Subject: 750 W servo motor for our feed axes

Hello,

We build small packaging machines. We need an AC servo motor with a built-in position encoder and two short cable tails, to drive horizontal toothed-belt axes. It needs no brake and no gearbox. We expect to take 10,000 a year.

It runs from our 200 V three-phase amplifier: 750 W, 2.39 Nm at 3,000 rpm, 7.17 Nm peak, 5,000 rpm at most. Rotor inertia should stay under 1.8 kg cm². The belt pulls 392 N across the shaft, 23 mm in front of the mounting face, with up to 147 N thrust either way. Bearings should last 20,000 h at 3,000 rpm. We need 65,536 absolute positions a turn, and turns counted on our battery while the power is off.

The mounting is IEC 60072 size F115: a 95 H7 bore, a 100 mm square pad and four M8 cap screws on a 115 mm circle, put in from the motor side. Our pulley takes a 16 h6 shaft that ends 40 mm from the mounting face, with a 5 x 5 x 28 key and an M5 end thread.

Behind the face we have 115 mm. The motor must stay within the 100 mm square, except on one side, where it may reach 70 mm from the axis. Free cable may bend beyond that. The limit on mass is 4 kg.

It sits on a painted plate 300 mm square, in air up to 40 °C, and gets splashed: IP55, except at the shaft and the plugs. The winding must pass 1,500 V to earth. Tails should be at least 250 mm long, with a four-way plug of 6.35 mm pitch for power and a latching six-pole plug of the IEEE 1394 shape for the encoder. Fitters do tug on cables.

This is a mid-priced product. You make small motors in series, so lasting tooling is fine, but assembly is by hand and leaves no time for shimming.

Regards,
Purchasing, packaging machines

The designer's answer:

## What the belt and the plate demand

Power checks out: 2.39 Nm × 314 rad/s = 750 W. The belt load sits 32.5 mm ahead of the front bearing's middle, and the bearings stand 53 mm apart. The front one therefore carries 392 × 85.5 / 53 = 632 N and the rear one 392 × 32.5 / 53 = 240 N. In its 15.6 mm relief the shaft sees 392 × 20 / 373 = 21 MPa of bending and 10 MPa of peak twist, about 80 MPa with a notch factor of 3; C45 endures about 250 MPa. Heat is the other load: the motor is closed and has no fan, so its losses leave mostly through the flange.

## Torque inside 100 by 115 mm

Torque follows gap diameter squared times core length, while inertia climbs faster with diameter. I settle on a 49.4 mm bore and a 35 mm core. The gap then works at 2.39 / (2π × 0.0247² × 0.035) = 18 kPa rated and 53 kPa at peak.

| Choice | Taken | Weighed | Why the other loses |
|---|---|---|---|
| Gap diameter | 49.4 mm | 40 mm | core grows to 53 mm, motor to 121 mm |
| | | 60 mm | core and magnets alone reach about 2.0 kg cm² |
| Body | resin moulded round the core | core in an aluminium housing | one more large casting, and the coil ends still need potting |
| Coils | wound bobbins slid on from outside | needle winding through the bore | slower, and needs open slot mouths |
| Front bearing | 6204 | 6203 | about 12,000 h |
| Angle sensor | optical disc | magnet on the shaft end | an error of 0.1° is already 18 counts |

## A stator that is its own housing

Twelve teeth face eight poles, with one coil on each tooth, so the coil ends stay short. The core is split into an inner star and an outer yoke. The star's teeth point outward and take machine-wound bobbins, and the star then slides into the yoke. Bridges 0.5 mm thick tie the teeth together at the bore; they short-circuit a little flux, which I accept.

Each bobbin holds 47 turns of 0.8 mm wire. I estimate 2.6 Nm at 4.8 A and 7.2 Nm at 14.4 A with hot magnets. At 2.39 Nm, or about 4.4 A, copper loss is about 3 × 4.4² × 0.69 Ω × 1.4 (hot) = 56 W.

A polyester moulding compound (BMC), listed as bakelite in the program, fills the spaces round the coils and forms the skin, 1.4 to 1.9 mm thick over the yoke's flats. It needs a heat-conducting grade, about 1 W/m K.

The resin carries no clamping load. Four M5 screws pull the rear bracket onto steel sleeves, the sleeves onto the core, and the core onto posts of the front bracket. The sleeves are faced after moulding, which takes up the core's ±0.25 mm without shims. At 2.5 Nm each screw clamps with about 2.5 kN. Friction then holds some 375 N per screw, against 7.17 / (4 × 0.0505) = 35 N from peak torque and 240 / 4 = 60 N from the belt.

The corners are notched for the M8 heads. A 13 mm head clears the body by 0.66 mm when centred, but a knurled one (13.27 mm), 0.5 mm off centre, by only 0.02 mm, so the notches' tolerance may only widen them; a standard 16 mm washer does not fit.

## Rotor and bearings

Shaft and 42 mm rotor core are one turned piece. Sixteen neodymium arcs sit in two rows offset by 7.5°, half the 15° cogging period of 12 slots and 8 poles. At 5,000 rpm each magnet pulls 0.0057 × 0.0224 × 524² = 35 N on about 270 mm² of adhesive, or 0.13 MPa. Glass tape is the second safeguard. The running gap is 0.5 mm.

The front bearing is fixed both ways, by a circlip on the shaft and a retainer plate on the bracket. The rear one floats against a 57 N wave washer. With outward thrust the equivalent load is 0.56 × 632 + 1.93 × 204 ≈ 750 N. Life is (12,700 / 750)³ × 10⁶ / 180,000 ≈ 27,000 h.

## Sixteen bits beside a hot winding

One count is 0.33 arcmin. The disc's tracks lie at 11 mm radius, so 0.002 mm of runout gives 0.6 arcmin, about two counts. The disc is therefore centred on the turning shaft before its adhesive cures, and an error table takes out the rest. A ring magnet on the same hub serves the turn counter. A plastic base holds the board 11 mm off the rear bracket and slows the heat. I still expect 84 to 93 °C at the board, so its chips must be rated for 125 °C.

## Two cables through a sealed wall

Both cables leave on the same side, the encoder's square to the axis and the power cable forward along the body, since a rear exit would spend the axial room on a bend. Each has a rubber bush vulcanised over a crimped ferrule. The power ferrule's 11 mm flange cannot pass the cover's 7.8 mm arch, so a tug stops there and not at the solder. The encoder cable's ferrule is no wider than the clamp's 5.2 mm hole, so only rubber holds it; it needs a flange too. The earth core lies in a loop and comes taut last. Silicone fills a 0.3 mm seam at each bracket.

## Pieces, and what their tools ask

| Piece | Material | Process | Demand on the shape |
|---|---|---|---|
| Front and rear bracket | aluminium A380 | die-cast, machined, painted | 1.5° draft, 3° on cores |
| Bearing retainer | steel DC01 | stamped, turned, zinc-plated | flat plate, pocket cut after |
| Yoke and star laminations | M400-50A | stamped, bonded | 70 sheets of 0.5 mm each |
| Bobbin, magnet cage | PBT-GF30 V0 | injection-moulded | thin walls, drafted tunnel and fingers |
| Stator moulding | polyester BMC | moulded over the core, milled | 0.5° on the sides |
| Shaft | steel C45 | turned, milled, ground | reliefs beside ground seats |
| Disc hub | aluminium 6061-T6 | turned, slotted | open key slot |
| Encoder base | PPS-GF40 | injection-moulded | no undercuts |
| Cap, clamp, power outlet | PBT-GF30 V0 | injection-moulded | 1° draft on the main walls; one slide, in the cap |
| Cap seal, two bushes | NBR for 120 °C | rubber-moulded | seal parts halfway up, bushes along the cable |
| Two boards | FR4 | etched | notches for the cap screws |
| Label | PET | die-cut | flat |

Bearings, magnets, wire, disc, LED, plugs, keys and screws are bought.

## Building it from the flange backward

1. Set the front bearing in its bracket and press the finished rotor into the bearing; fit circlip and retainer.
2. Lay sealant and lower the stator on a guide, with the shaft held between centres against the magnets' pull.
3. Solder and pot the phase leads; fit wave washer, sealant, rear bracket and body screws.
4. Screw down the earth lug and drop the outlet over its bush.
5. Fit encoder base and hub, centre the disc, then fit the board.
6. Pass the encoder board's plug through the cap's window, store the zero, then close cap and clamp.

The encoder can be reached by removing the cap. The winding cannot be repaired, and the power lead is potted in.

## Against the brief

| Target | Verdict |
|---|---|
| 2.39 Nm continuous in 40 °C air | to be tested: winding estimated at 125 to 127 °C, bobbins good for 130 °C, and needing PPS above that; a bare bright plate would run about 13 K hotter |
| 7.17 Nm peak | to be tested: the 7.2 Nm estimate leaves no margin, and the buyer must confirm 14.4 A from the amplifier |
| 5,000 rpm on 200 V | to be tested: rated torque there needs about 193 V; the amplifier's lowest output voltage is still unknown and must be asked |
| Inertia under 1.8 kg cm² | met, about 1.5 |
| 20,000 h | met for fatigue, 27,000 h calculated; the grease's life at about 100 °C isn't shown: a high-temperature grease must be specified, its life calculated, and it is to be tested |
| 65,536 positions, turns on battery | to be tested, once the buyer has named the serial protocol |
| F115 mounting, shaft and key | met; M8 screws without washers |
| 115 mm long | met, 103 mm |
| 100 mm square, 70 mm on one side | met, 100 and 61.4 mm |
| 4 kg | met, 3.33 kg |
| IP55 | to be tested; the shaft has only the bearing's own seals |
| 1,500 V | to be tested |
| Tails of 250 mm, named plugs | met, about 300 mm |
| Cable tug | to be tested, once the encoder cable's ferrule has a flange |
| No shimming | met; centring the disc still takes a fine adjustment |
| Mid price | not costed; parts, labour and tooling at 10,000 a year have to be added up |

design.py (build123d, millimetres) builds the pieces and their assembly, and ends with product, the parts list, where each made piece names the folder of its shop programs. Its other words: bodies: what moves as one, the first standing still; joins: how the copies of a body hold; joints: a tree, each at 0 in the pose drawn; flexible: thin and springy; cables: drawn only; order: each copy with the way it comes from, and how far; show: about six seconds of the product at work; stands: false if it is held, hung or bolted down; mounted: what a wall, door or bench holds; in_place: wound, tied or threaded where it sits; yearly: how many are made in a year; spec: the ratings, loads, sizes and flows of such a product; drives: what moves each axis; tools: tool points with their payload. Part 1 of 2:

FILE: design.py
"""750 W AC servo motor with a 100 mm flange, a moulded stator and a serial optical encoder.

Pieces are drawn with z along the shaft, toward the rear, and y toward the cables.
Names that end in _Z are distances behind the mounting face.
"""
from functools import cache
from math import cos, radians, sin, tan

from build123d import *


# Mounting flange: pilot 95 h7 and bolt circle of IEC 60072 size F115, four holes for M8
FLANGE_W, FLANGE_T, FLANGE_R, FLANGE_EDGE = 100, 8, 8, 0.6
PILOT_D, PILOT_H, PILOT_FIT = 95, 3, 0.02
MOUNT_PCD, MOUNT_HOLE = 115, 9
RECESS_D = 69
LEAD_IN = 0.5
CAST_DRAFT, CORE_DRAFT, MOULD_DRAFT, CAST_R = 1.5, 3, 1, 0.8

# Body: a square with notched corners, and four screws set as a pinwheel
ARM_W, ARM_R, NOTCH_R = 67, 4.5, 6
BODY_DRAFT = 0.5  # the sides lean in so that the mould draws
BODY_END_Z, REAR_T = 67, 6
REAR_W = FLANGE_W - 1.2  # a little inside the drafted body
REAR_FACE_Z = BODY_END_Z + REAR_T
BOLTS = [(43, 26.5), (-26.5, 43), (-43, -26.5), (26.5, -43)]
BOLT_L, BOLT_HOLE, BOLT_SEAT_D, BOLT_SEAT_H, BOLT_WASHER_T = 60, 5.5, 10.5, 3, 1
POST_D, POST_PLAY, POST_TAP, POST_DRILL = 10, 0.35, 11, 13.5  # threaded posts that bear on the core
SPACER_D = 8  # steel sleeves carry the screws' load through the resin behind the core
JOINT_GAP = 0.3  # the resin stops short of both brackets, and sealant fills the seam all round the posts and sleeves
RESIN_Z, RESIN_END_Z = FLANGE_T + JOINT_GAP, BODY_END_Z - JOINT_GAP
FRONT_SPIGOT_D, FRONT_SPIGOT_ID, FRONT_SPIGOT_H = 72, 65, 4  # on the front bracket
REAR_SPIGOT_D, REAR_SPIGOT_H = 87, 2.1  # on the stator
SPIGOT_PLAY, REGISTER_SPARE, REGISTER_STOCK = 0.06, 0.5, 0.3  # each spigot is H7/f7 in its register
FRONT_REGISTER_Z, REAR_SPIGOT_Z = FLANGE_T + FRONT_SPIGOT_H + REGISTER_SPARE, BODY_END_Z + REAR_SPIGOT_H

# Bearings 6204 and 6202 as bore, outside, width, inner ring's outside
# Under 392 N across the shaft and 147 N along it, the front one lasts 27,000 h (L10) at 3000 rpm
FRONT_BEARING, REAR_BEARING = (20, 47, 14, 28.6), (15, 35, 11, 21.4)
RETAINER_D, RETAINER_T, RETAINER_BORE, RETAINER_PCD, RETAINER_SINK = 68, 2.5, 21, 58, 6.8
RETAINER_POCKET_D, RETAINER_POCKET_H = 31, 1.7  # clears the inner ring and its circlip
RETAINER_TAP, RETAINER_DRILL = 6.3, 7.1  # blind, below the recess
FRONT_BEARING_Z, REAR_BEARING_Z = RETAINER_T, 57
BEARING_NIP = 0.2  # even the narrowest front outer ring stands proud of the recess, so that the retainer clamps it
RECESS_Z, FRONT_SHOULDER_Z = FRONT_BEARING_Z + BEARING_NIP, FRONT_BEARING_Z + FRONT_BEARING[2]
REAR_BEARING_END_Z = REAR_BEARING_Z + REAR_BEARING[2]
FRONT_HUB_D, FRONT_HUB_TIP_D, FRONT_HUB_KNEE_Z, FRONT_HUB_Z, FRONT_LIP_D = 52, 49.4, 15.6, 18.2, 42
REAR_HUB_D, REAR_HUB_H, REAR_WALL, REAR_FLOOR, REAR_BORE = 42, 16, 3.5, 3, 20
FLOAT_PLAY = 0.005  # the rear outer ring slides in a greased O-ring, which keeps it from creeping round
CREEP_CORD, CREEP_GROOVE_D, CREEP_GROOVE_W, CREEP_Z = 1.5, 37.6, 2, 60.2
CIRCLIP_D, CIRCLIP_T, GROOVE_W = 19, 1.2, 1.3  # DIN 471 for a 20 mm shaft

# Stator: 12 slots, with a star of teeth inside a yoke
TEETH, SHEET, SHEETS, CORE_Z = 12, 0.5, 70, 20.5
CORE_L = SHEET * SHEETS  # each pack is stacked to this height within 0.25, with a sheet more or less
CORE_END_Z, CORE_MID_Z = CORE_Z + CORE_L, CORE_Z + CORE_L / 2
HALF_SLOT = 180 / TEETH
TOOTH_ANGLES = [HALF_SLOT * (2 * k + 1) for k in range(TEETH)]  # from +y
BORE_D, BRIDGE, SLOT_MOUTH = 49.4, 0.5, 4
TOOTH_W, SHOE_R, YOKE_R, TOOTH_KEY, TOOTH_PLAY, TOOTH_SIDE_PLAY = 7.7, 26.6, 40.3, 1.2, 0.03, 0.08
YOKE_W, YOKE_ARM_W = 96, 63
CHEEK, BARREL, BOBBIN_PLAY, BOBBIN_END_PLAY, COIL_GAP = 1, 1, 0.1, 0.4, 1.5
BOBBIN_R = YOKE_R - 0.15  # the wound star slides into the yoke with this play
# A bobbin has room for 48 turns, 0.855 over the enamel, in layers of 13, 13, 11, 7 and 4
WIRE_D, TURNS = 0.8, 47  # with the magnets at 97 C: 2.6 N m at 4.8 A, 7.2 at 14.4 A, and 193 V for rated torque at 5000 rpm
PIN_D, PIN_L, PIN_X, PIN_R, PIN_DEPTH = 1.2, 6, 4, 40.6, 3
PIN_POST_W, PIN_POST_H = 3.4, 6.75
RESIN_BORE, BOARD_Z = 50.4, CORE_END_Z + PIN_POST_H + WIRE_D
BOARD_D, BOARD_ID, BOARD_T, BOARD_NOTCH_R = 85, 53, 1.6, 5.6
LEAD_PADS = {"U": (-9.4, 28.2), "V": (-3.8, 29.5), "W": (1.8, 29.6)}
CUP_D, CUP_BORE, CUP_L, CUP_Z = 2, 1.4, 4, 66.2  # solder cups; their mouths lie in the floor of the leads' pocket
LEAD_POCKET = [(-12, 26), (4.4, 27.4), (4.4, 33), (-0.4, 41), (-0.4, 45), (-7.2, 45), (-7.2, 41), (-12, 32)]
LEAD_RUN_Z, POTTING_Y = 68, 38

# Shaft: end 16 h6 x 40 with a DIN 6885 key 5 x 5 and an M5 thread
SHAFT_D, SHAFT_L, SHAFT_STEP_Z, END_TAP, END_DRILL = 16, 40, -3, 12.5, 15.5
KEY_W, KEY_L, KEY_Z, KEY_DEPTH, KEY_TIGHT = 5, 28, -23, 3, 0.03
ROTOR_D, FRONT_COLLAR_D, REAR_COLLAR_D = 42, 25, 20
STUB_D, STUB_END_Z, STUB_TAP, STUB_DRILL = 8, 80, 8.5, 10.5
HUB_KEY_W, HUB_KEY_L, HUB_KEY_Z, HUB_KEY_DEPTH = 2, 6, 75.6, 1.2  # DIN 6885 key 2 x 2, which clocks the disc hub
SEAT_TIGHT, SLIP_PLAY, END_FIT, RELIEF = 0.01, 0.01, 0.005, 0.2
POLES, MAGNET_T, MAGNET_EDGE, MAGNET_SPAN, MAGNET_CROWN, SKEW = 8, 3, 1.2, 42, 20, 7.5
MAGNET_L, BOND, WRAP_T = 17.4, 0.05, 0.2
CAGE_T, FINGER_W, FINGER_H, FINGER_L = 1.2, 1, 1.8, 8  # the cage between the two rows of magnets
ROTOR_L = 2 * MAGNET_L + CAGE_T
ROTOR_Z, ROTOR_END_Z = CORE_MID_Z - ROTOR_L / 2, CORE_MID_Z + ROTOR_L / 2

# Power outlet, on a flat of the body and a tongue of the rear bracket
OUTLET_W, OUTLET_L, OUTLET_H, OUTLET_WALL, OUTLET_Z = 27, 12, 12, 1.5, 54
OUTLET_SCREW_X, OUTLET_SCREW_Z, OUTLET_EAR, OUTLET_SCALLOP = 10.3, 61, 3.6, 2.5
PAD_Y = REAR_W / 2
POWER_D, POWER_H, CORE_D = 6.4, 6, 1.9
BUSH_D, BUSH_RIM_D, BUSH_RIM, BUSH_NOSE, BUSH_SQUEEZE = 8.2, 9.6, 1, 4.5, 0.2  # the bush, as it stands out of the outlet's front
BUSH_NECK, BUSH_FLANGE = OUTLET_WALL + 0.2, 1.6
JACKET_END = BUSH_NECK + BUSH_FLANGE
FERRULE_L, FERRULE_WALL, FERRULE_BITE, WING_W, WING_H, WING_T = 4, 0.3, 0.2, 11, 7.2, 0.5  # crimped 0.2 into each jacket
GASKET_T, GASKET_GAP, GASKET_BEAD, COLLAR_D = 1.5, 1.2, 1.1, 4.4
TONGUE_W, TONGUE_Y, TONGUE_Z, TONGUE_PLAY = 26, 44.5, 57.1, 0.5
LEAD_SLOT_X, LEAD_SLOT_W, LEAD_SLOT_Z, BRIDGE_Y = -3.8, 6.2, 64.1, 47.4
LINER_W, LINER_WALL, LINER_DEPTH, LINER_Z = 5.8, 0.8, 2.6, 61.1  # a rubber collar lines that slot
EARTH_X, EARTH_Z, LUG_T, LUG_REACH, LUG_TURN, LOCK_WASHER_T = 3.6, 60.4, 0.8, 4.2, 131, 0.4

# Encoder cap; heights are above the rear face
CAP_D, CAP_H, CAP_WALL, CAP_SCALLOP = 53, 30, 1.8, 4.4
FOOT_W, FOOT_ARM_W, FOOT_T, CAP_SCREW_PITCH = 60, 42, 3, 39
NOSE_W, NOSE_Y = 24.4, 27.5
SEAL_GROOVE, SEAL_DEPTH, SEAL_W, SEAL_H, SEAL_NUB = 2, 1.6, 1.3, 2, 2.2
CAP_TAP, CAP_DRILL, CAP_BOSS_D, CAP_BOSS_H = 5.8, 6.6, 7, 8.2  # blind, since the screws stand outside the seal
CLAMP_SCREW_X, CLAMP_SCREW_H, CLAMP_EAR, CLAMP_T = 8, 23, 4, 9
NUT_W, NUT_T, NUT_Y, NUT_CORNER = 5, 2, 24.8, 2.95
SIGNAL_D, SIGNAL_X, SIGNAL_H, SIGNAL_HOLE, SIGNAL_BUSH_D, SIGNAL_BUSH_L = 5, -5, 15, 5.2, 7.6, 7
WINDOW_W, SIGNAL_FLANGE_W, SIGNAL_FLANGE_T, SIGNAL_BEAD = 5.4, 8.4, 1.6, 0.4  # the board's plug passes the window
LABEL_L, LABEL_W, LABEL_T, LABEL_Y = 42, 23, 0.1, -3.5

# Encoder; heights are above the rear face
ENCODER_PCD, ENCODER_ANGLE, BASE_D, BASE_T, BASE_POST_D = 42, 30, 38, 1.6, 5.4
ENCODER_TAP, ENCODER_DRILL = 9, 10.5
DOWEL_D, DOWEL_PLAY, DOWEL_POST_D, RIB_TIGHT = 2, 0.03, 3.4, 0.02
TRACK_R, LED_SEAT_H, LED_TOP_H, LED_LEAD_R, LED_PITCH = 11, 2.6, 6.8, 15.8, 2.54
LED_D, LED_FLANGE_D, LED_FLANGE_T, LED_TAB = 4.7, 5.4, 0.4, 1  # JEDEC TO-46
DISC_D, DISC_T, DISC_H, DISC_SEAT_D, DISC_SHIFT = 26, 1, 8, 10, 0.15  # the disc can be shifted so far to centre its tracks
HUB_D, HUB_START_H, HUB_RIM_D, HUB_RIM_T, HUB_SCREW_H, HUB_TOP_H = 12, 1, 15, 0.8, 10, 14
HUB_SLOT_W, HUB_SLOT_H = HUB_KEY_W + 0.02, 6
RING_SEAT_D, RING_T = 8, 2.5
PCB_D, PCB_ID, PCB_T, PCB_H, PCB_FLAT_Y, PCB_NOTCH_R = 48, 14, 1.2, 11, 18, 6.8
HEADER_Y, HEADER_WAYS, HEADER_PITCH, HEADER_PLUG_H = 12.2, 7, 1.25, 7.3


def polar(radius, angle):
    return radius * cos(radians(angle)), radius * sin(radians(angle))


def level(z):
    return Plane.XY.offset(z)


def facing_up(y):
    """A sketch plane square to y: its own x is x, and its own y is -z."""
    return Plane((0, y, 0), x_dir=(1, 0, 0), z_dir=(0, 1, 0))


RETAINER_SCREWS = [polar(RETAINER_PCD / 2, 90 + 120 * k) for k in range(3)]
MOUNT_HOLES = [polar(MOUNT_PCD / 2, 45 + 90 * k) for k in range(4)]
ENCODER_SCREWS = [polar(ENCODER_PCD / 2, ENCODER_ANGLE + 120 * k) for k in range(3)]
BOARD_DOWELS = [(way * ENCODER_PCD / 2, 0) for way in (1, -1)]
CAP_SCREWS = [(i * CAP_SCREW_PITCH / 2, j * CAP_SCREW_PITCH / 2) for i, j in ((1, 1), (-1, 1), (-1, -1), (1, -1))]
COIL_PINS = [Pos(x, PIN_R).position.rotate(Axis.Z, a) for a in TOOTH_ANGLES for x in (PIN_X, -PIN_X)]


def notched_square(width, arm, arm_r, notch_r):
    with BuildSketch() as outline:
        Rectangle(width, arm)
        Rectangle(arm, width)
        fillet([v for v in outline.vertices() if max(abs(v.X), abs(v.Y)) < width / 2 - 1], notch_r)
        fillet([v for v in outline.vertices() if max(abs(v.X), abs(v.Y)) > width / 2 - 0.01], arm_r)
    return outline.sketch


def ring(outside, inside):
    with BuildSketch() as annulus:
        Circle(outside / 2)
        Circle(inside / 2, mode=Mode.SUBTRACT)
    return annulus.sketch


def half_section(points):
    """A section to revolve about z, from (diameter, z) corners."""
    with BuildSketch(Plane.XZ) as section:
        with BuildLine():
            Polyline([(d / 2, z) for d, z in points], close=True)
        make_face()
    return section.sketch


def turned(points):
    with BuildPart() as part:
        revolve(half_section(points), Axis.Z)
    return part.part


def drafted(outline, height, angle):
    """An outline on a level plane, extruded along z with sides that lean in by the angle."""
    start = outline.center().Z
    with BuildPart() as prism:
        extrude(outline, amount=abs(height), dir=(0, 0, height))
        sides = [face for face in prism.faces() if abs(face.normal_at().Z) < 0.5]
        draft(sides, Plane((0, 0, start), z_dir=(0, 0, height)), angle)
    return prism.part


def sleeve(outside, inside, length):
    with BuildPart() as part:
        extrude(ring(outside, inside), amount=length)
    return part.part


# ---------------------------------------------------------------- brackets

def front_pockets():
    """The pockets that core out the flange behind the pilot, with ribs toward the posts."""
    with BuildSketch(level(FLANGE_T)) as pockets:
        add(ring(PILOT_D - 6, FRONT_SPIGOT_D + 4))
        with PolarLocations(0, 4, start_angle=32, angular_range=180):
            Rectangle(FLANGE_W, 3.5, mode=Mode.SUBTRACT)
        fillet(pockets.vertices(), 2)
    with BuildPart() as cores:
        add([drafted(face, 1 - FLANGE_T, CORE_DRAFT) for face in pockets.sketch.faces()])
        fillet(cores.edges().group_by(Axis.Z)[0], 1)
    return cores.part


@cache
def front_casting(stock=0):
    """The front bracket's body before its bores are cut, with stock on the faces that are machined."""
    spare = stock * 2
    with BuildPart() as body:
        with BuildSketch(level(FLANGE_T)):
            RectangleRounded(FLANGE_W, FLANGE_W, FLANGE_R)
        extrude(amount=-FLANGE_T - stock, taper=CAST_DRAFT)
        fillet(body.faces().sort_by(Axis.Z)[-1].edges(), FLANGE_EDGE)
        with BuildSketch():
            Circle((PILOT_D - PILOT_FIT) / 2 + spare)
        extrude(amount=-PILOT_H - stock, taper=CORE_DRAFT if stock else 0)
        # Spigot, bearing hub and posts
        with BuildSketch(level(FLANGE_T)):
            Circle((FRONT_SPIGOT_D - SPIGOT_PLAY) / 2 + stock * 1.5)
        extrude(amount=FRONT_SPIGOT_H, taper=CORE_DRAFT if stock else 0)
        with BuildSketch(level(FLANGE_T + FRONT_SPIGOT_H), mode=Mode.PRIVATE) as webs:
            add(ring(FRONT_SPIGOT_ID, FRONT_HUB_D + 0.5))
            with Locations(*RETAINER_SCREWS):
                Circle(4.6, mode=Mode.SUBTRACT)
            fillet(webs.vertices(), 1.5)
        add([drafted(face, -FRONT_SPIGOT_H - 1, CORE_DRAFT) for face in webs.sketch.faces()], mode=Mode.SUBTRACT)
        fillet(body.faces().filter_by(Plane.XY).filter_by_position(Axis.Z, FLANGE_T - 1.1, FLANGE_T - 0.9).edges(), CAST_R)
        revolve(half_section([(0, FLANGE_T + FRONT_SPIGOT_H), (FRONT_HUB_D, FLANGE_T + FRONT_SPIGOT_H), (FRONT_HUB_D - 0.2, FRONT_HUB_KNEE_Z),
                              (FRONT_HUB_TIP_D, FRONT_HUB_Z), (0, FRONT_HUB_Z)]), Axis.Z)
        with BuildSketch(level(FLANGE_T)):
            with Locations(*BOLTS):
                Circle(POST_D / 2)
        extrude(amount=CORE_Z - FLANGE_T + stock, taper=CAST_DRAFT)
        add(front_pockets(), mode=Mode.SUBTRACT)
    return body.part


@cache
def make_front_bracket():
    seat_d = FRONT_BEARING[1]
    with BuildPart() as bracket:
        add(front_casting())
        chamfer(bracket.faces().sort_by(Axis.Z)[0].edges(), LEAD_IN)
        spigot_top = bracket.faces().filter_by(Plane.XY).filter_by_position(Axis.Z, FLANGE_T + 1, FRONT_REGISTER_Z)
        chamfer(spigot_top.edges().sort_by(SortBy.LENGTH)[-1], 0.3)
        revolve(half_section([
            (0, -PILOT_H), (RECESS_D + 2 * LEAD_IN, -PILOT_H), (RECESS_D, LEAD_IN - PILOT_H), (RECESS_D, RECESS_Z),
            (seat_d + 2 * LEAD_IN, RECESS_Z), (seat_d, RECESS_Z + LEAD_IN), (seat_d, FRONT_SHOULDER_Z),
            (FRONT_LIP_D, FRONT_SHOULDER_Z), (FRONT_LIP_D, FRONT_HUB_Z), (0, FRONT_HUB_Z)]), Axis.Z, mode=Mode.SUBTRACT)
        with Locations(*MOUNT_HOLES):
            Hole(MOUNT_HOLE / 2)
        with Locations(Plane((0, 0, RECESS_Z), x_dir=(-1, 0, 0), z_dir=(0, 0, -1))), Locations(*RETAINER_SCREWS):
            Hole(3 / 2, RETAINER_TAP)
            Hole(2.5 / 2, RETAINER_DRILL)
        with Locations(level(CORE_Z)), Locations(*BOLTS):
            Hole(5 / 2, POST_TAP)
            Hole(4.2 / 2, POST_DRILL)
    return bracket.part


def rear_outline():
    return notched_square(REAR_W, ARM_W - 1, ARM_R - 0.5, NOTCH_R + 0.5)


@cache
def rear_casting(stock=0):
    """The rear bracket's body before its bores are cut; z = 0 is its rear face."""
    seat = -REAR_T - stock
    with BuildPart() as body:
        outline = level(-REAR_T) * rear_outline()
        add(drafted(outline, REAR_T, CAST_DRAFT))
        fillet(body.faces().sort_by(Axis.Z)[-1].edges(), 0.8)
        if stock:
            extrude(outline, amount=-stock)
            with BuildSketch(level(seat)):
                Rectangle(TONGUE_W + 1.6, TONGUE_Y, align=(Align.CENTER, Align.MIN))
            extrude(amount=stock, mode=Mode.SUBTRACT)
        # The register with its screw bosses and bearing hub
        with BuildSketch(level(seat)):
            Circle(REAR_SPIGOT_D / 2 - stock / 2)
        extrude(amount=-seat - REAR_WALL, taper=CORE_DRAFT if stock else 0, mode=Mode.SUBTRACT)
        with BuildSketch(level(-REAR_WALL)):
            with Locations(*CAP_SCREWS):
                Circle(CAP_BOSS_D / 2)
        extrude(amount=REAR_WALL - CAP_BOSS_H, taper=CORE_DRAFT)
        with BuildSketch(level(-REAR_WALL)):
            with Locations(*ENCODER_SCREWS):
                Circle(3.1)
        extrude(amount=REAR_WALL - ENCODER_DRILL - 2, taper=CAST_DRAFT)
        with BuildSketch(level(-REAR_WALL)):
            Circle(REAR_HUB_D / 2)
        extrude(amount=REAR_WALL - REAR_HUB_H, taper=CAST_DRAFT)
        floor = body.faces().filter_by(Plane.XY).filter_by_position(Axis.Z, -REAR_WALL - 0.01, 0.01 - REAR_WALL)[0]
        fillet(floor.edges() if stock else floor.inner_wires().edges(), CAST_R)
        if not stock:
            chamfer(body.faces().filter_by(Plane.XY).filter_by_position(Axis.Z, seat - 0.01, seat + 0.01)[0].inner_wires().edges(), 0.3)
        # The tongue that carries the outlet and the earth screw, with a slot for the leads
        with BuildSketch(level(-REAR_T)):
            with Locations((0, TONGUE_Y)):
                Rectangle(TONGUE_W + 1.6, PAD_Y - TONGUE_Y + 0.8, align=(Align.CENTER, Align.MIN))
        tongue = extrude(amount=TONGUE_Z - BODY_END_Z, taper=CAST_DRAFT, mode=Mode.PRIVATE)
        milled = Pos(0, PAD_Y, -REAR_T) * Solid.make_box(TONGUE_W, 10, 20, Plane((-TONGUE_W / 2, -10, -20)))
        add(tongue if stock else tongue & milled)
        with BuildSketch(level(TONGUE_Z - REAR_FACE_Z)):
            with Locations((LEAD_SLOT_X, PAD_Y)):
                Rectangle(LEAD_SLOT_W + 0.4, 16)
        extrude(amount=LEAD_SLOT_Z - TONGUE_Z, taper=CAST_DRAFT, mode=Mode.SUBTRACT)
        with BuildSketch(level(LEAD_SLOT_Z - REAR_FACE_Z)):
            with Locations((LEAD_SLOT_X, BRIDGE_Y)):
                Rectangle(LEAD_SLOT_W - 0.1, 8, align=(Align.CENTER, Align.MAX))
        extrude(amount=REAR_FACE_Z - REAR_WALL - LEAD_SLOT_Z, taper=CORE_DRAFT, mode=Mode.SUBTRACT)
    return body.part


@cache
def make_rear_bracket():
    seat_d = REAR_BEARING[1] + FLOAT_PLAY
    with BuildPart() as bracket:
        add(rear_casting())
        revolve(half_section([
            (0, -REAR_HUB_H), (seat_d + 2 * LEAD_IN, -REAR_HUB_H), (seat_d, LEAD_IN - REAR_HUB_H), (seat_d, -REAR_FLOOR),
            (REAR_BORE, -REAR_FLOOR), (REAR_BORE, 0), (0, 0)]), Axis.Z, mode=Mode.SUBTRACT)
        with BuildSketch(level(CREEP_Z - REAR_FACE_Z)):
            Circle(CREEP_GROOVE_D / 2)
        extrude(amount=CREEP_GROOVE_W / 2, both=True, mode=Mode.SUBTRACT)
        with Locations(*BOLTS):
            CounterBoreHole(BOLT_HOLE / 2, BOLT_SEAT_D / 2, BOLT_SEAT_H)
        with Locations(*CAP_SCREWS):
            Hole(3 / 2, CAP_TAP)
            Hole(2.5 / 2, CAP_DRILL)
        with Locations(*ENCODER_SCREWS):
            Hole(2.5 / 2, ENCODER_TAP)
            Hole(2.05 / 2, ENCODER_DRILL)
        with Locations(facing_up(PAD_Y)):
            with Locations((0, REAR_FACE_Z - OUTLET_SCREW_Z)), GridLocations(2 * OUTLET_SCREW_X, 0, 2, 1):
                Hole(2.5 / 2, PAD_Y - TONGUE_Y + 1)
            with Locations((EARTH_X, REAR_FACE_Z - EARTH_Z)):
                Hole(3 / 2, PAD_Y - TONGUE_Y + 1)
    return bracket.part


@cache
def make_retainer():
    with BuildPart() as plate:
        extrude(ring(RETAINER_D, RETAINER_BORE), amount=-RETAINER_T)
        with Locations(*RETAINER_SCREWS):
            CounterSinkHole(3.4 / 2, RETAINER_SINK / 2, counter_sink_angle=90)
        with BuildSketch(level(-RETAINER_T)):
            Circle(RETAINER_POCKET_D / 2)
        extrude(amount=RETAINER_POCKET_H, mode=Mode.SUBTRACT)
    return plate.part


def make_creep_ring():
    with BuildPart() as o_ring:
        Torus((REAR_BEARING[1] + CREEP_CORD) / 2, CREEP_CORD / 2)
    return o_ring.part


def make_sealing_washer():
    return sleeve(9, 5.2, BOLT_WASHER_T)


# ---------------------------------------------------------------- stator

def teeth(width, tip):
    with BuildSketch() as star:
        with PolarLocations(0, TEETH, start_angle=HALF_SLOT):
            Rectangle(tip, width, align=(Align.MIN, Align.CENTER))
    return star.sketch


def slot_mouths(reach):
    """Round-ended cuts that leave a thin bridge between two tooth shoes."""
    start = BORE_D / 2 + BRIDGE
    with BuildSketch() as mouths:
        with PolarLocations((start + reach) / 2, TEETH):
            SlotOverall(reach - start, SLOT_MOUTH)
    return mouths.sketch


def yoke_outline():
    return notched_square(YOKE_W, YOKE_ARM_W, ARM_R - 1, NOTCH_R + 1.5)


def yoke_opening():
    with BuildSketch() as opening:
        RegularPolygon(YOKE_R, TEETH, major_radius=False)
        add(teeth(TOOTH_W + 2 * TOOTH_SIDE_PLAY, YOKE_R + TOOTH_KEY + TOOTH_PLAY))
        fillet([v for v in opening.vertices() if Vector(v).length > YOKE_R + TOOTH_KEY + 0.1 and
                min(abs(Vector(v).rotate(Axis.Z, -30 * k).Y) for k in range(6)) > 1], 0.3)
    return opening.sketch


def star_outline():
    with BuildSketch() as star:
        RegularPolygon(SHOE_R, TEETH, major_radius=False)
        add(teeth(TOOTH_W, YOKE_R + TOOTH_KEY))
        fillet([v for v in star.vertices() if Vector(v).length > YOKE_R], 0.4)
        add(slot_mouths(SHOE_R + 4), mode=Mode.SUBTRACT)
    return star.sketch


@cache
def make_yoke_lamination():
    with BuildPart() as sheet:
        with BuildSketch():
            add(yoke_outline())
            add(yoke_opening(), mode=Mode.SUBTRACT)
            with Locations(*BOLTS):
                Circle(BOLT_HOLE / 2, mode=Mode.SUBTRACT)
        extrude(amount=SHEET)
    return sheet.part


@cache
def make_star_lamination():
    with BuildPart() as sheet:
        with BuildSketch():
            add(star_outline())
            Circle(BORE_D / 2, mode=Mode.SUBTRACT)
        extrude(amount=SHEET)
    return sheet.part


TUNNEL_W, TUNNEL_L = TOOTH_W + 2 * BOBBIN_PLAY, CORE_L + 2 * BOBBIN_END_PLAY
BARREL_W, BARREL_L = TUNNEL_W + 2 * BARREL, TUNNEL_L + 2 * BARREL
BARREL_R, WINDOW_R = 1.1, 0.3
PIN_TOP = CORE_L / 2 + PIN_POST_H


@cache
def winding_space(inner, outer):
    """What one tooth's winding may fill between two radii; the tooth points along +y, and z = 0 is the core's middle."""
    with BuildPart() as space:
        for radius in (inner, outer):
            build = radius * tan(radians(HALF_SLOT)) - COIL_GAP / 2 / cos(radians(HALF_SLOT)) - BARREL_W / 2
            with BuildSketch(facing_up(radius)):
                RectangleRounded(BARREL_W + 2 * build, BARREL_L + 2 * build, BARREL_R + build)
        loft(ruled=True)
    return space.part


def pin_posts(foot):
    with BuildPart() as posts:
        with BuildSketch(level(foot)):
            with Locations((0, BOBBIN_R - CHEEK)), GridLocations(2 * PIN_X, 0, 2, 1):
                Rectangle(PIN_POST_W, PIN_R - BOBBIN_R + CHEEK + PIN_POST_W / 2, align=(Align.CENTER, Align.MIN))
        extrude(amount=PIN_TOP - foot)
    return posts.part


def wire_ends():
    """Start and finish of the winding, each led up a post and wrapped round its pin."""
    face = BOBBIN_R - CHEEK
    with BuildPart() as ends:
        with BuildSketch(level(PIN_TOP + WIRE_D)):
            with Locations((0, face)), GridLocations(2 * PIN_X, 0, 2, 1):
                Rectangle(WIRE_D, WIRE_D, align=(Align.CENTER, Align.MAX))
        extrude(amount=-4)
        with BuildSketch(level(PIN_TOP)):
            with GridLocations(2 * PIN_X, 0, 2, 1):
                with Locations((0, face)):
                    Rectangle(WIRE_D, PIN_R - face, align=(Align.CENTER, Align.MIN))
                with Locations((0, PIN_R)):
                    Circle(PIN_D / 2 + WIRE_D)
                    Circle(PIN_D / 2, mode=Mode.SUBTRACT)
        extrude(amount=WIRE_D)
    return ends.part


def barrel():
    with BuildPart() as tube:
        with BuildSketch(facing_up(SHOE_R)):
            RectangleRounded(BARREL_W, BARREL_L, BARREL_R)
        extrude(amount=BOBBIN_R - SHOE_R)
    return tube.part


@cache
def make_bobbin():
    with BuildPart() as bobbin:
        add(barrel())
        add(winding_space(SHOE_R, SHOE_R + CHEEK))
        add(winding_space(BOBBIN_R - CHEEK, BOBBIN_R))
        add(pin_posts(TUNNEL_L / 2 + 0.2))
        with BuildSketch(facing_up(BOBBIN_R)):
            RectangleRounded(TUNNEL_W, TUNNEL_L, WINDOW_R)
        with BuildSketch(facing_up(SHOE_R)):
            mouth = 2 * (BOBBIN_R - SHOE_R) * tan(radians(BODY_DRAFT))
            RectangleRounded(TUNNEL_W + mouth, TUNNEL_L + mouth, WINDOW_R)
        loft(ruled=True, mode=Mode.SUBTRACT)
        with Locations((0, PIN_R, PIN_TOP)), GridLocations(2 * PIN_X, 0, 2, 1):
            Hole(PIN_D / 2, PIN_DEPTH)
    return bobbin.part


@cache
def make_coil():
    """The winding as one body."""
    with BuildPart() as coil:
        add(winding_space(SHOE_R + CHEEK, BOBBIN_R - CHEEK))
        add(barrel(), mode=Mode.SUBTRACT)
        add(wire_ends())
    return coil.part


@cache
def make_coil_pin():
    with BuildPart() as pin:
        with BuildSketch():
            Circle(PIN_D / 2)
        extrude(amount=PIN_L)
    return pin.part


@cache
def make_spacer():
    """As it is faced after moulding, which takes up the scatter of the core's height."""
    return sleeve(SPACER_D, BOLT_HOLE, BODY_END_Z - CORE_END_Z)


def make_solder_cup():
    """Closed below, so that no resin gets in; z = 0 is its mouth."""
    return turned([(0, -CUP_L), (CUP_D, -CUP_L), (CUP_D, 0), (CUP_BORE, 0), (CUP_BORE, 0.5 - CUP_L), (0, 0.5 - CUP_L)])


@cache
def wound_core():
    """The core with its wound bobbins, soldered board and spacers, as it stands in the mould; the bobbins' play counts as full."""
    with BuildPart() as pole:
        add(winding_space(SHOE_R, YOKE_R))
        add(pin_posts(CORE_L / 2))
        add(wire_ends())
        with Locations((0, PIN_R, PIN_TOP - PIN_DEPTH)), GridLocations(2 * PIN_X, 0, 2, 1):
            add(make_coil_pin())
    with BuildSketch() as slots:
        add(slot_mouths(YOKE_R + 5))
        RegularPolygon(YOKE_R, TEETH, major_radius=False, mode=Mode.INTERSECT)
    with BuildPart() as core:
        with BuildSketch(level(CORE_Z)):
            add(yoke_outline())
            add(slots.sketch, mode=Mode.SUBTRACT)
            Circle(BORE_D / 2, mode=Mode.SUBTRACT)
            with Locations(*BOLTS):
                Circle(BOLT_HOLE / 2, mode=Mode.SUBTRACT)
        extrude(amount=CORE_L)
        with Locations(level(CORE_MID_Z)), PolarLocations(0, TEETH, start_angle=HALF_SLOT):
            add(pole.part)
        with Locations(level(CORE_END_Z)), Locations(*BOLTS):
            add(make_spacer())
        extrude(level(BOARD_Z) * connection_board_outline(), amount=BOARD_T)
        with BuildSketch(level(CUP_Z)):
            with Locations(*LEAD_PADS.values()):
                Circle(CUP_D / 2)
        extrude(amount=-CUP_L)
    return core.part


def body_outline():
    return notched_square(FLANGE_W, ARM_W, ARM_R, NOTCH_R)


def tongue_slot():
    """The room for the rear bracket's tongue."""
    floor = TONGUE_Y - TONGUE_PLAY
    with BuildPart() as slot:
        with BuildSketch(level(BODY_END_Z)):
            with Locations((0, floor)):
                Rectangle(TONGUE_W + 2 * TONGUE_PLAY, FLANGE_W / 2 - floor, align=(Align.CENTER, Align.MIN))
        extrude(amount=TONGUE_Z - TONGUE_PLAY - BODY_END_Z, taper=BODY_DRAFT)
    return slot.part


def lead_pocket(top):
    """The channel in the stator's rear face, in which the phase leads run from the tongue's slot to their cups."""
    with BuildPart() as pocket:
        with BuildSketch(level(CUP_Z)):
            Polygon(*LEAD_POCKET, align=None)
        extrude(amount=top - CUP_Z, taper=-MOULD_DRAFT)
    return pocket.part


@cache
def stator_skin(stock=0):
    """The outside of the moulded stator, with its pockets and bore, and with stock in the front register and on the rear spigot."""
    register, spigot = FRONT_SPIGOT_D - 2 * stock, REAR_SPIGOT_D - SPIGOT_PLAY
    foot, flare = spigot + 2 * REGISTER_STOCK, 2 * tan(radians(MOULD_DRAFT))
    with BuildPart() as skin:
        add(drafted(level(RESIN_Z) * body_outline(), RESIN_END_Z - RESIN_Z, BODY_DRAFT))
        # The rear spigot covers the connection board, its pins and their solder
        flank = [(foot, REAR_SPIGOT_Z - 0.3 - stock)] if stock else [(foot, BODY_END_Z), (spigot, BODY_END_Z), (spigot, REAR_SPIGOT_Z - 0.3)]
        revolve(half_section([(0, RESIN_END_Z), (foot, RESIN_END_Z), *flank, (spigot - 0.6, REAR_SPIGOT_Z), (0, REAR_SPIGOT_Z)]), Axis.Z)
        with BuildSketch(facing_up(PAD_Y)):
            with Locations((0, -OUTLET_Z + 0.5)):
                Rectangle(OUTLET_W + 1, BODY_END_Z - OUTLET_Z + 0.5, align=(Align.CENTER, Align.MAX))
        extrude(amount=1, mode=Mode.SUBTRACT)
        # The front register, and a funnel that leads the rotor into the core's bore without a step
        revolve(half_section([
            (0, RESIN_Z), (FRONT_SPIGOT_D + 2 * LEAD_IN, RESIN_Z), (register, RESIN_Z + LEAD_IN + stock), (register, FRONT_REGISTER_Z),
            (FRONT_HUB_D + 1, FRONT_REGISTER_Z), (FRONT_HUB_D + 0.8, FRONT_HUB_KNEE_Z + 0.2), (FRONT_HUB_TIP_D + 0.8, FRONT_HUB_Z + 0.4),
            (BORE_D, CORE_Z), (BORE_D, CORE_END_Z), (RESIN_BORE, CORE_END_Z),
            (RESIN_BORE + flare * (REAR_SPIGOT_Z - CORE_END_Z), REAR_SPIGOT_Z), (0, REAR_SPIGOT_Z)]), Axis.Z, mode=Mode.SUBTRACT)
        with BuildSketch(level(RESIN_Z)):
            with Locations(*BOLTS):
                Circle(POST_D / 2 + POST_PLAY)
        extrude(amount=CORE_Z - RESIN_Z, taper=CAST_DRAFT, mode=Mode.SUBTRACT)
        with BuildSketch(level(CORE_Z)):
            with Locations(*BOLTS):
                Circle(BOLT_HOLE / 2)
        extrude(amount=BODY_END_Z - CORE_Z, mode=Mode.SUBTRACT)
        with BuildSketch(level(REAR_SPIGOT_Z)):
            with Locations(*CAP_SCREWS):
                Circle(CAP_BOSS_D / 2 + 1)
        extrude(amount=REAR_FACE_Z - CAP_BOSS_H - 0.5 - REAR_SPIGOT_Z, taper=CORE_DRAFT, mode=Mode.SUBTRACT)
        add(tongue_slot(), mode=Mode.SUBTRACT)
        add(lead_pocket(REAR_SPIGOT_Z), mode=Mode.SUBTRACT)
    return skin.part


@cache
def make_stator_moulding():
    with BuildPart() as moulding:
        add(stator_skin())
        add(wound_core(), mode=Mode.SUBTRACT)
    return moulding.part


def make_flange_sealant():
    """A bead that is laid along the flange's edge and round each post, as the stator spreads it."""
    with BuildPart() as sealant:
        with BuildSketch(level(FLANGE_T)):
            add(notched_square(FLANGE_W - FLANGE_EDGE, ARM_W - FLANGE_EDGE, ARM_R, NOTCH_R))
            Circle(PILOT_D / 2 - 2.5, mode=Mode.SUBTRACT)
            with Locations(*BOLTS):
                Circle(POST_D / 2, mode=Mode.SUBTRACT)
        extrude(amount=JOINT_GAP)
    return sealant.part


def make_joint_sealant():
    """A bead that is laid along the stator's rear edge, round each spacer and in the tongue's slot, as the rear bracket spreads it."""
    with BuildPart() as sealant:
        with BuildSketch(level(RESIN_END_Z)):
            add(rear_outline())
            Circle(REAR_SPIGOT_D / 2 + 0.4, mode=Mode.SUBTRACT)
            with Locations(*BOLTS):
                Circle(SPACER_D / 2, mode=Mode.SUBTRACT)
        extrude(amount=JOINT_GAP)
        add(tongue_slot())
        split(bisect_by=facing_up(PAD_Y), keep=Keep.BOTTOM)
        with Locations(level(REAR_FACE_Z)):
            add(rear_casting(), mode=Mode.SUBTRACT)
        with BuildSketch(level(TONGUE_Z)):  # the leads' way stays free
            with Locations((LEAD_SLOT_X, TONGUE_Y)):
                Rectangle(LEAD_SLOT_W + 1, 12)
        extrude(amount=BODY_END_Z - TONGUE_Z, mode=Mode.SUBTRACT)
    return sealant.part


def lead_run(name):
    """Where a phase lead enters the pocket, and where it stands over its cup."""
    x, y = LEAD_PADS[name]
    return Vector(LEAD_SLOT_X + (x - LEAD_SLOT_X) / 3, TONGUE_Y - 3, LEAD_RUN_Z), Vector(x, y, LEAD_RUN_Z)


def make_lead_potting():
    """Covers the three soldered joints and ties the leads down."""
    with BuildPart() as potting:
        add(lead_pocket(REAR_SPIGOT_Z))
        split(bisect_by=facing_up(POTTING_Y), keep=Keep.BOTTOM)
        for name in LEAD_PADS:
            start, end = lead_run(name)
            way = (end - start).normalized()
            with BuildSketch(Plane(start, z_dir=way)):
                Circle(CORE_D / 2 + 0.05)
            extrude(amount=(end - start).length, mode=Mode.SUBTRACT)
            with BuildSketch(level(CUP_Z)):
                with Locations((end.X - 0.3 * way.X, end.Y - 0.3 * way.Y)):
                    Circle(CORE_D / 2 + 0.35)
            extrude(amount=LEAD_RUN_Z + 0.5 - CUP_Z, mode=Mode.SUBTRACT)
    return potting.part


def connection_board_outline():
    with BuildSketch() as outline:
        add(ring(BOARD_D, BOARD_ID))
        with Locations(*CAP_SCREWS):  # notches for the rear bracket's bosses
            Circle(BOARD_NOTCH_R, mode=Mode.SUBTRACT)
    return outline.sketch


@cache
def make_connection_board():
    with BuildPart() as board:
        with BuildSketch():
            add(connection_board_outline())
            with Locations(*COIL_PINS):
                Circle(PIN_D / 2 + 0.1, mode=Mode.SUBTRACT)
            with Locations(*LEAD_PADS.values()):
                Circle(CUP_D / 2 + 0.1, mode=Mode.SUBTRACT)
        extrude(amount=BOARD_T)
    return board.part


# ---------------------------------------------------------------- rotor

def shaft_outline():
    """The turned outline as (diameter, z), from the output end to the encoder's."""
    end, stub = SHAFT_D - END_FIT, STUB_D - SLIP_PLAY
    front, rear = FRONT_BEARING[0] + SEAT_TIGHT, REAR_BEARING[0] + SEAT_TIGHT
    lead = FRONT_BEARING[0] - 0.2
    return [
        (end - 2 * LEAD_IN, -SHAFT_L), (end, LEAD_IN - SHAFT_L), (end, SHAFT_STEP_Z),
        (lead - 2 * LEAD_IN, SHAFT_STEP_Z), (lead, SHAFT_STEP_Z + LEAD_IN), (lead, FRONT_BEARING_Z - GROOVE_W),
        (front, FRONT_BEARING_Z - GROOVE_W), (front, FRONT_SHOULDER_Z), (FRONT_COLLAR_D, FRONT_SHOULDER_Z), (FRONT_COLLAR_D, ROTOR_Z),
        (ROTOR_D - 0.6, ROTOR_Z), (ROTOR_D, ROTOR_Z + 0.3), (ROTOR_D, ROTOR_END_Z - 0.3), (ROTOR_D - 0.6, ROTOR_END_Z),
        (REAR_COLLAR_D, ROTOR_END_Z), (REAR_COLLAR_D, REAR_BEARING_Z), (rear, REAR_BEARING_Z),
        (rear, REAR_BEARING_END_Z + LEAD_IN), (rear - 2 * LEAD_IN, REAR_BEARING_END_Z + 2 * LEAD_IN),
        (stub, REAR_BEARING_END_Z + 2 * LEAD_IN), (stub, STUB_END_Z - LEAD_IN), (stub - 2 * LEAD_IN, STUB_END_Z)]


SHAFT_GROOVES = [  # bottom diameter, and z of the front flank: the circlip's groove and the grinding reliefs
    (SHAFT_D - 2 * RELIEF, SHAFT_STEP_Z - GROOVE_W), (CIRCLIP_D, FRONT_BEARING_Z - GROOVE_W),
    (FRONT_BEARING[0] - 2 * RELIEF, FRONT_SHOULDER_Z - GROOVE_W), (REAR_BEARING[0] - 2 * RELIEF, REAR_BEARING_Z)]
KEY_SEATS = [  # the shaft's diameter there, and the key's width, length, z and depth
    (SHAFT_D, KEY_W, KEY_L, KEY_Z, KEY_DEPTH), (STUB_D, HUB_KEY_W, HUB_KEY_L, HUB_KEY_Z, HUB_KEY_DEPTH)]


@cache
def make_shaft():
    with BuildPart() as shaft:
        revolve(half_section([(0, -SHAFT_L), *shaft_outline(), (0, STUB_END_Z)]), Axis.Z)
        for bottom, z in SHAFT_GROOVES:
            extrude(level(z) * ring(bottom + 3, bottom), amount=GROOVE_W, mode=Mode.SUBTRACT)
        for diameter, width, length, z, depth in KEY_SEATS:
            with BuildSketch(facing_up(diameter / 2)):
                with Locations((0, -z)):
                    SlotOverall(length - KEY_TIGHT, width - KEY_TIGHT, rotation=90)
            extrude(amount=-depth, mode=Mode.SUBTRACT)
        with Locations(Plane((0, 0, -SHAFT_L), z_dir=(0, 0, -1))):
            CounterSinkHole(5 / 2, 6 / 2, END_TAP, counter_sink_angle=60)
            Hole(4.2 / 2, END_DRILL)
        with Locations(level(STUB_END_Z)):
            CounterSinkHole(3 / 2, 3.6 / 2, STUB_TAP, counter_sink_angle=60)
            Hole(2.5 / 2, STUB_DRILL)
    return shaft.part


@cache
def make_key(width, length):
    with BuildPart() as key:
        with BuildSketch(facing_up(0)):
            SlotOverall(length, width, rotation=90)
        extrude(amount=width)
        chamfer(key.edges().group_by(Axis.Y)[0] + key.edges().group_by(Axis.Y)[-1], 0.1 + width / 25)
    return key.part


@cache
def make_magnet():
    seat, crown = ROTOR_D / 2 + BOND, ROTOR_D / 2 + MAGNET_T
    with BuildPart() as magnet:
        with BuildSketch():
            with BuildLine():
                inside = CenterArc((0, 0), seat, -MAGNET_SPAN / 2, MAGNET_SPAN)
                outside = CenterArc((0, 0), crown, -MAGNET_CROWN / 2, MAGNET_CROWN)
                for end, way in ((0, -1), (1, 1)):
                    edge = Line(inside @ end, polar(seat + MAGNET_EDGE, way * MAGNET_SPAN / 2))
                    TangentArc(outside @ end, edge @ 1, tangent=(outside % end) * way)
            make_face()
        extrude(amount=MAGNET_L)
    return magnet.part


@cache
def make_magnet_cage():
    """A ring that each row of magnets butts against, with fingers that set the pole pitch and the rows' skew."""
    seat = ROTOR_D / 2 + BOND
    with BuildPart() as cage:
        extrude(ring(2 * (seat + MAGNET_T - 0.3), 2 * seat), amount=CAGE_T / 2, both=True)
        for way in (1, -1):
            with BuildSketch(level(way * CAGE_T / 2)):
                with PolarLocations(seat + FINGER_H / 2, POLES, start_angle=180 / POLES + way * SKEW / 2):
                    Rectangle(FINGER_H, FINGER_W)
            extrude(amount=way * FINGER_L, taper=BODY_DRAFT)
    return cage.part


def make_magnet_wrap():
    return sleeve(ROTOR_D + 2 * (MAGNET_T + WRAP_T), ROTOR_D + 2 * MAGNET_T, ROTOR_L)


def ball_track(bearing):
    """Radius of the balls' circle, and of one ball."""
    bore, outside = bearing[:2]
    return (bore + outside) / 4, 0.145 * (outside - bore)


def make_inner_ring(bearing):
    bore, _, width, rim = bearing
    track, ball = ball_track(bearing)
    with BuildPart() as inner:
        revolve(half_section([(bore + 0.6, 0), (rim, 0), (rim, width), (bore + 0.6, width), (bore, width - 0.3), (bore, 0.3)]), Axis.Z)
        with Locations((0, 0, width / 2)):
            Torus(track, ball + 0.03, mode=Mode.SUBTRACT)
    return inner.part


def make_outer_ring(bearing):
    """The outer ring with its balls and its two seals, which lie a little below its faces."""
    _, outside, width, rim = bearing
    track, ball = ball_track(bearing)
    land, lip = 4 * track - rim, rim + 0.4
    half = [(land, 1.2), (lip, 1.2), (lip, 0.5), (land, 0.5), (land, 0), (outside - 1.2, 0), (outside, 0.6)]
    with BuildPart() as outer:
        revolve(half_section([*half, *[(d, width - z) for d, z in reversed(half)]]), Axis.Z)
        with Locations((0, 0, width / 2)):
            Torus(track, ball)  # the row of balls
    return outer.part


def make_circlip():
    with BuildPart() as clip:
        with BuildSketch():
            with Locations((0, -0.6)):
                Circle(CIRCLIP_D / 2 + 2)
            with Locations((0, CIRCLIP_D / 2 + 1.6)):
                RectangleRounded(9, 4.4, 1.5)
                Rectangle(1.6, 8, mode=Mode.SUBTRACT)
                with Locations((-2.6, 0.2), (2.6, 0.2)):
                    Circle(1, mode=Mode.SUBTRACT)
            Circle(CIRCLIP_D / 2, mode=Mode.SUBTRACT)
        extrude(amount=CIRCLIP_T)
    return clip.part


def make_wave_washer():
    """Three waves of 0.4 strip, 3 high when free; drawn 0.3 higher than the gap of 2 that they press in."""
    thickness = 0.4
    height = REAR_FACE_Z - REAR_FLOOR - REAR_BEARING_END_Z + 0.3 - thickness
    rims = [Edge.make_spline([(*polar(d / 2, a), -height / 2 * (1 - cos(radians(3 * a)))) for a in range(0, 360, 10)], periodic=True)
            for d in (REAR_BEARING[1] - 7, REAR_BEARING[1] - 0.6)]
    with BuildPart() as washer:
        add(Solid.extrude(Face.make_surface_from_curves(*rims), (0, 0, -thickness)))
    return washer.part

# ---------------------------------------------------------------- encoder

@cache
def make_encoder_base():
    """Three ribs centre its spigot in the rear bracket, and two dowels set the board, with its read head."""
    spigot = REAR_BORE - 0.15
    with BuildPart() as base:
        with BuildSketch():
            Circle(BASE_D / 2)
            with PolarLocations(ENCODER_PCD / 2 - 3, 3, start_angle=ENCODER_ANGLE):
                SlotCenterToCenter(6, BASE_POST_D + 0.1)
            SlotCenterToCenter(ENCODER_PCD, DOWEL_POST_D + 0.6)
        extrude(amount=BASE_T, taper=MOULD_DRAFT)
        with BuildSketch(level(BASE_T)):
            with Locations(*ENCODER_SCREWS):
                Circle(BASE_POST_D / 2)
        extrude(amount=PCB_H - BASE_T, taper=MOULD_DRAFT)
        for at in BOARD_DOWELS:
            dowel, shoulder, tip = DOWEL_D - DOWEL_PLAY, PCB_H - 0.3, PCB_H + PCB_T + 1.6
            with Locations(at):
                add(turned([(0, BASE_T), (DOWEL_POST_D, BASE_T), (DOWEL_POST_D - 0.5, shoulder), (dowel, shoulder), (dowel, tip - 1.3),
                            (dowel - 0.8, tip), (0, tip)]))
        # The LED's holder: a seat for the can's flange, a notch for its tab and a slot for its leads
        with BuildSketch(level(BASE_T)):
            with Locations((0, -TRACK_R)):
                Circle(LED_FLANGE_D / 2 + 1.3)
        extrude(amount=LED_TOP_H - 0.8 - BASE_T, taper=MOULD_DRAFT)
        with BuildSketch(level(LED_SEAT_H)):
            with Locations((0, -TRACK_R)):
                Circle(LED_FLANGE_D / 2 + BOND)
                Rectangle(LED_FLANGE_D, LED_TAB + 0.3, rotation=45, align=(Align.MIN, Align.CENTER))
        extrude(amount=LED_TOP_H - LED_SEAT_H, taper=-MOULD_DRAFT, mode=Mode.SUBTRACT)
        with BuildSketch(level(LED_TOP_H)):
            with Locations((0, -TRACK_R - 2)):
                Rectangle(LED_PITCH + 1, 6)
        extrude(amount=BASE_T - LED_TOP_H, taper=MOULD_DRAFT, mode=Mode.SUBTRACT)
        extrude(ring(spigot, REAR_BORE - 3), amount=-2)
        chamfer(base.faces().sort_by(Axis.Z)[0].outer_wire().edges(), 0.3)
        with PolarLocations(REAR_BORE / 2 + RIB_TIGHT - 0.6, 3, start_angle=ENCODER_ANGLE):
            add(turned([(0, 0), (1.2, 0), (1.2, -1.2), (0.8, -1.7), (0, -1.7)]))
        Hole((HUB_D + 1.4) / 2)
        with BuildSketch():
            with Locations(*ENCODER_SCREWS):
                Circle(3 / 2)
        extrude(amount=PCB_H, taper=BODY_DRAFT, mode=Mode.SUBTRACT)
    return base.part


def make_encoder_led():
    """A lensed can whose leads are formed out and up, past the disc, to the board; z = 0 is the rear face."""
    lead, run = 0.45, BASE_T + 0.5
    with BuildPart() as led:
        revolve(half_section([(0, LED_SEAT_H), (LED_D, LED_SEAT_H), (LED_D, LED_TOP_H - 0.8), (LED_D - 0.8, LED_TOP_H - 0.8),
                              (LED_D - 2.4, LED_TOP_H), (0, LED_TOP_H)]), Axis.Z)
        with BuildSketch(level(LED_SEAT_H)):
            Circle(LED_FLANGE_D / 2)
            Rectangle(LED_FLANGE_D / 2 + LED_TAB, LED_TAB, rotation=45, align=(Align.MIN, Align.CENTER))
        extrude(amount=LED_FLANGE_T)
        with BuildSketch(Plane.YZ.offset(-LED_PITCH / 2 - lead / 2), Plane.YZ.offset(LED_PITCH / 2 - lead / 2)):
            with BuildLine():
                Polyline((0, LED_SEAT_H + 0.2), (0, run), (TRACK_R - LED_LEAD_R, run), (TRACK_R - LED_LEAD_R, PCB_H + PCB_T + 1))
                offset(amount=lead / 2, kind=Kind.INTERSECTION)
            make_face()
        extrude(amount=lead)
    return led.part


HUB_BORE_H = STUB_END_Z - REAR_FACE_Z
HUB_RING_H = HUB_TOP_H - RING_T
HUB_OUTLINE = [(HUB_D, HUB_START_H), (HUB_D, DISC_H - HUB_RIM_T), (HUB_RIM_D, DISC_H - HUB_RIM_T), (HUB_RIM_D, DISC_H),
               (DISC_SEAT_D, DISC_H), (DISC_SEAT_D, HUB_RING_H - 0.3), (DISC_SEAT_D - 0.6, HUB_RING_H),
               (RING_SEAT_D, HUB_RING_H), (RING_SEAT_D, HUB_TOP_H - 0.3), (RING_SEAT_D - 0.6, HUB_TOP_H)]


@cache
def make_disc_hub():
    with BuildPart() as hub:
        revolve(half_section([(0, HUB_BORE_H), (STUB_D, HUB_BORE_H), (STUB_D, HUB_START_H + 0.3), (STUB_D + 0.6, HUB_START_H),
                              *HUB_OUTLINE, (0, HUB_TOP_H)]), Axis.Z)
        with Locations(level(HUB_TOP_H)):
            CounterBoreHole(3.4 / 2, 6 / 2, HUB_TOP_H - HUB_SCREW_H)
        with BuildSketch(level(HUB_START_H)):
            Rectangle(HUB_SLOT_W, HUB_D, align=(Align.CENTER, Align.MIN))
        extrude(amount=HUB_SLOT_H - HUB_START_H, mode=Mode.SUBTRACT)
    return hub.part


def make_code_disc():
    return sleeve(DISC_D, DISC_SEAT_D + 2 * DISC_SHIFT, DISC_T)


def make_ring_magnet():
    return sleeve(HUB_D, RING_SEAT_D + 2 * BOND, RING_T)


def encoder_board_outline():
    with BuildSketch() as outline:
        Circle(PCB_D / 2)
        with Locations((0, PCB_FLAT_Y)):
            Rectangle(PCB_D, 10, align=(Align.CENTER, Align.MIN), mode=Mode.SUBTRACT)
        with Locations(*CAP_SCREWS):
            Circle(PCB_NOTCH_R, mode=Mode.SUBTRACT)
        Circle(PCB_ID / 2, mode=Mode.SUBTRACT)
    return outline.sketch


@cache
def make_encoder_board():
    with BuildPart() as board:
        extrude(encoder_board_outline(), amount=PCB_T)
        with Locations(*ENCODER_SCREWS):
            Hole(2.7 / 2)
        with Locations(*BOARD_DOWELS):
            Hole(DOWEL_D / 2)
        with Locations((0, -LED_LEAD_R)), GridLocations(LED_PITCH, 0, 2, 1):
            Hole(0.8 / 2)
    return board.part


BOARD_PLUG_W = HEADER_PITCH * (HEADER_WAYS + 1)


def make_board_header():
    """JST GH top-entry header."""
    with BuildPart() as header:
        with BuildSketch():
            Rectangle(BOARD_PLUG_W + 2, 4.25)
        extrude(amount=4.05)
        with BuildSketch(level(1.6)):
            Rectangle(BOARD_PLUG_W + 0.1, 3.05)
        extrude(amount=3, mode=Mode.SUBTRACT)
        with BuildSketch():
            with Locations((0, -2.4)), GridLocations(HEADER_PITCH, 0, HEADER_WAYS, 1):
                Rectangle(0.3, 1)
        extrude(amount=0.3)
    return header.part


def make_board_plug():
    with BuildPart() as plug:
        with BuildSketch(level(1.6)):
            Rectangle(BOARD_PLUG_W, 2.95)
        extrude(amount=HEADER_PLUG_H - 1.6)
        with BuildSketch(level(HEADER_PLUG_H)):
            with Locations((0, 2)):
                Rectangle(4, 1.3)
        extrude(amount=-2)
    return plug.part


def cap_outline(inset=0):
    """The drum with its nose and the four hollows that clear the screws."""
    with BuildSketch() as outline:
        Circle(CAP_D / 2 - inset)
        Rectangle(NOSE_W - 2 * inset, NOSE_Y - inset, align=(Align.CENTER, Align.MIN))
        with Locations(*CAP_SCREWS):
            Circle(CAP_SCALLOP + inset, mode=Mode.SUBTRACT)
        corners = [v for v in outline.vertices() if abs(v.Y) > 1]
        fillet(corners, max(1.4 - inset / 2, 0.8))
    return outline.sketch


def nose_holes():
    """For the clamp's screws, and the window behind the clamp."""
    with BuildPart() as holes:
        with BuildSketch(facing_up(NOSE_Y)):
            with Locations((0, -CLAMP_SCREW_H)), GridLocations(2 * CLAMP_SCREW_X, 0, 2, 1):
                Circle(2.9 / 2)
        extrude(amount=-6.7)
        with BuildSketch(facing_up(NOSE_Y)):
            with Locations((0, -SIGNAL_H)):
                SlotCenterToCenter(-2 * SIGNAL_X, WINDOW_W)
        extrude(amount=-CAP_WALL - 1)
    return holes.part


def nut_slots():
    with BuildPart() as slots:
        with BuildSketch(level(CAP_H)):
            with Locations((0, NUT_Y + 0.09)), GridLocations(2 * CLAMP_SCREW_X, 0, 2, 1):
                Rectangle(NUT_W + 0.3, NUT_T + 0.4, align=(Align.CENTER, Align.MAX))
        extrude(amount=CLAMP_SCREW_H - NUT_CORNER - CAP_H, taper=BODY_DRAFT)
    return slots.part


@cache
def make_encoder_cap():
    roof = CAP_H - CAP_WALL
    with BuildPart() as cap:
        add(drafted(cap_outline(), CAP_H, MOULD_DRAFT))
        fillet(cap.faces().sort_by(Axis.Z)[-1].edges(), 0.7)
        with BuildSketch(level(FOOT_T)):
            Rectangle(NOSE_W - 5.6, NOSE_Y, align=(Align.CENTER, Align.MIN))
        extrude(amount=CAP_H - FOOT_T - 1.2)
        with BuildPart(mode=Mode.PRIVATE) as foot:
            add(drafted(notched_square(FOOT_W, FOOT_ARM_W, 2.5, 5), FOOT_T, 2 * MOULD_DRAFT))
            fillet(foot.faces().sort_by(Axis.Z)[-1].edges(), 0.6)
        add(foot.part)
        # The room with its two nut bosses, and the seal's groove
        with BuildPart(mode=Mode.PRIVATE) as room:
            add(drafted(cap_outline(CAP_WALL), roof, MOULD_DRAFT))
            with BuildSketch(level(roof)):
                with Locations((0, NUT_Y - 0.3)), GridLocations(2 * CLAMP_SCREW_X + 3, 0, 2, 1):
                    RectangleRounded(NUT_W + 6, 10, 1)
            extrude(amount=CLAMP_SCREW_H - NUT_CORNER - 1.4 - roof, taper=MOULD_DRAFT, mode=Mode.SUBTRACT)
        add(room.part, mode=Mode.SUBTRACT)
        with BuildSketch():
            add(cap_outline(SEAL_GROOVE / -2))
            add(cap_outline(SEAL_GROOVE / 2), mode=Mode.SUBTRACT)
        extrude(amount=SEAL_DEPTH, mode=Mode.SUBTRACT)
        with Locations(*CAP_SCREWS):
            Hole(3.4 / 2)
        add(nut_slots(), mode=Mode.SUBTRACT)
        add(nose_holes(), mode=Mode.SUBTRACT)
    return cap.part


@cache
def make_cap_seal():
    """Eight nubs are wider than the groove, and keep the seal in it whichever way the cap is held."""
    with BuildPart() as seal:
        with BuildSketch():
            add(cap_outline(SEAL_W / -2))
            add(cap_outline(SEAL_W / 2), mode=Mode.SUBTRACT)
        extrude(amount=SEAL_H)
        with BuildSketch(level(SEAL_H - SEAL_DEPTH)):
            with Locations(*[polar(CAP_D / 2, side + way * 22) for side in (0, 180, 270) for way in (1, -1)], (7, NOSE_Y), (-7, NOSE_Y)):
                Circle(SEAL_NUB / 2)
        extrude(amount=SEAL_DEPTH)
    return seal.part
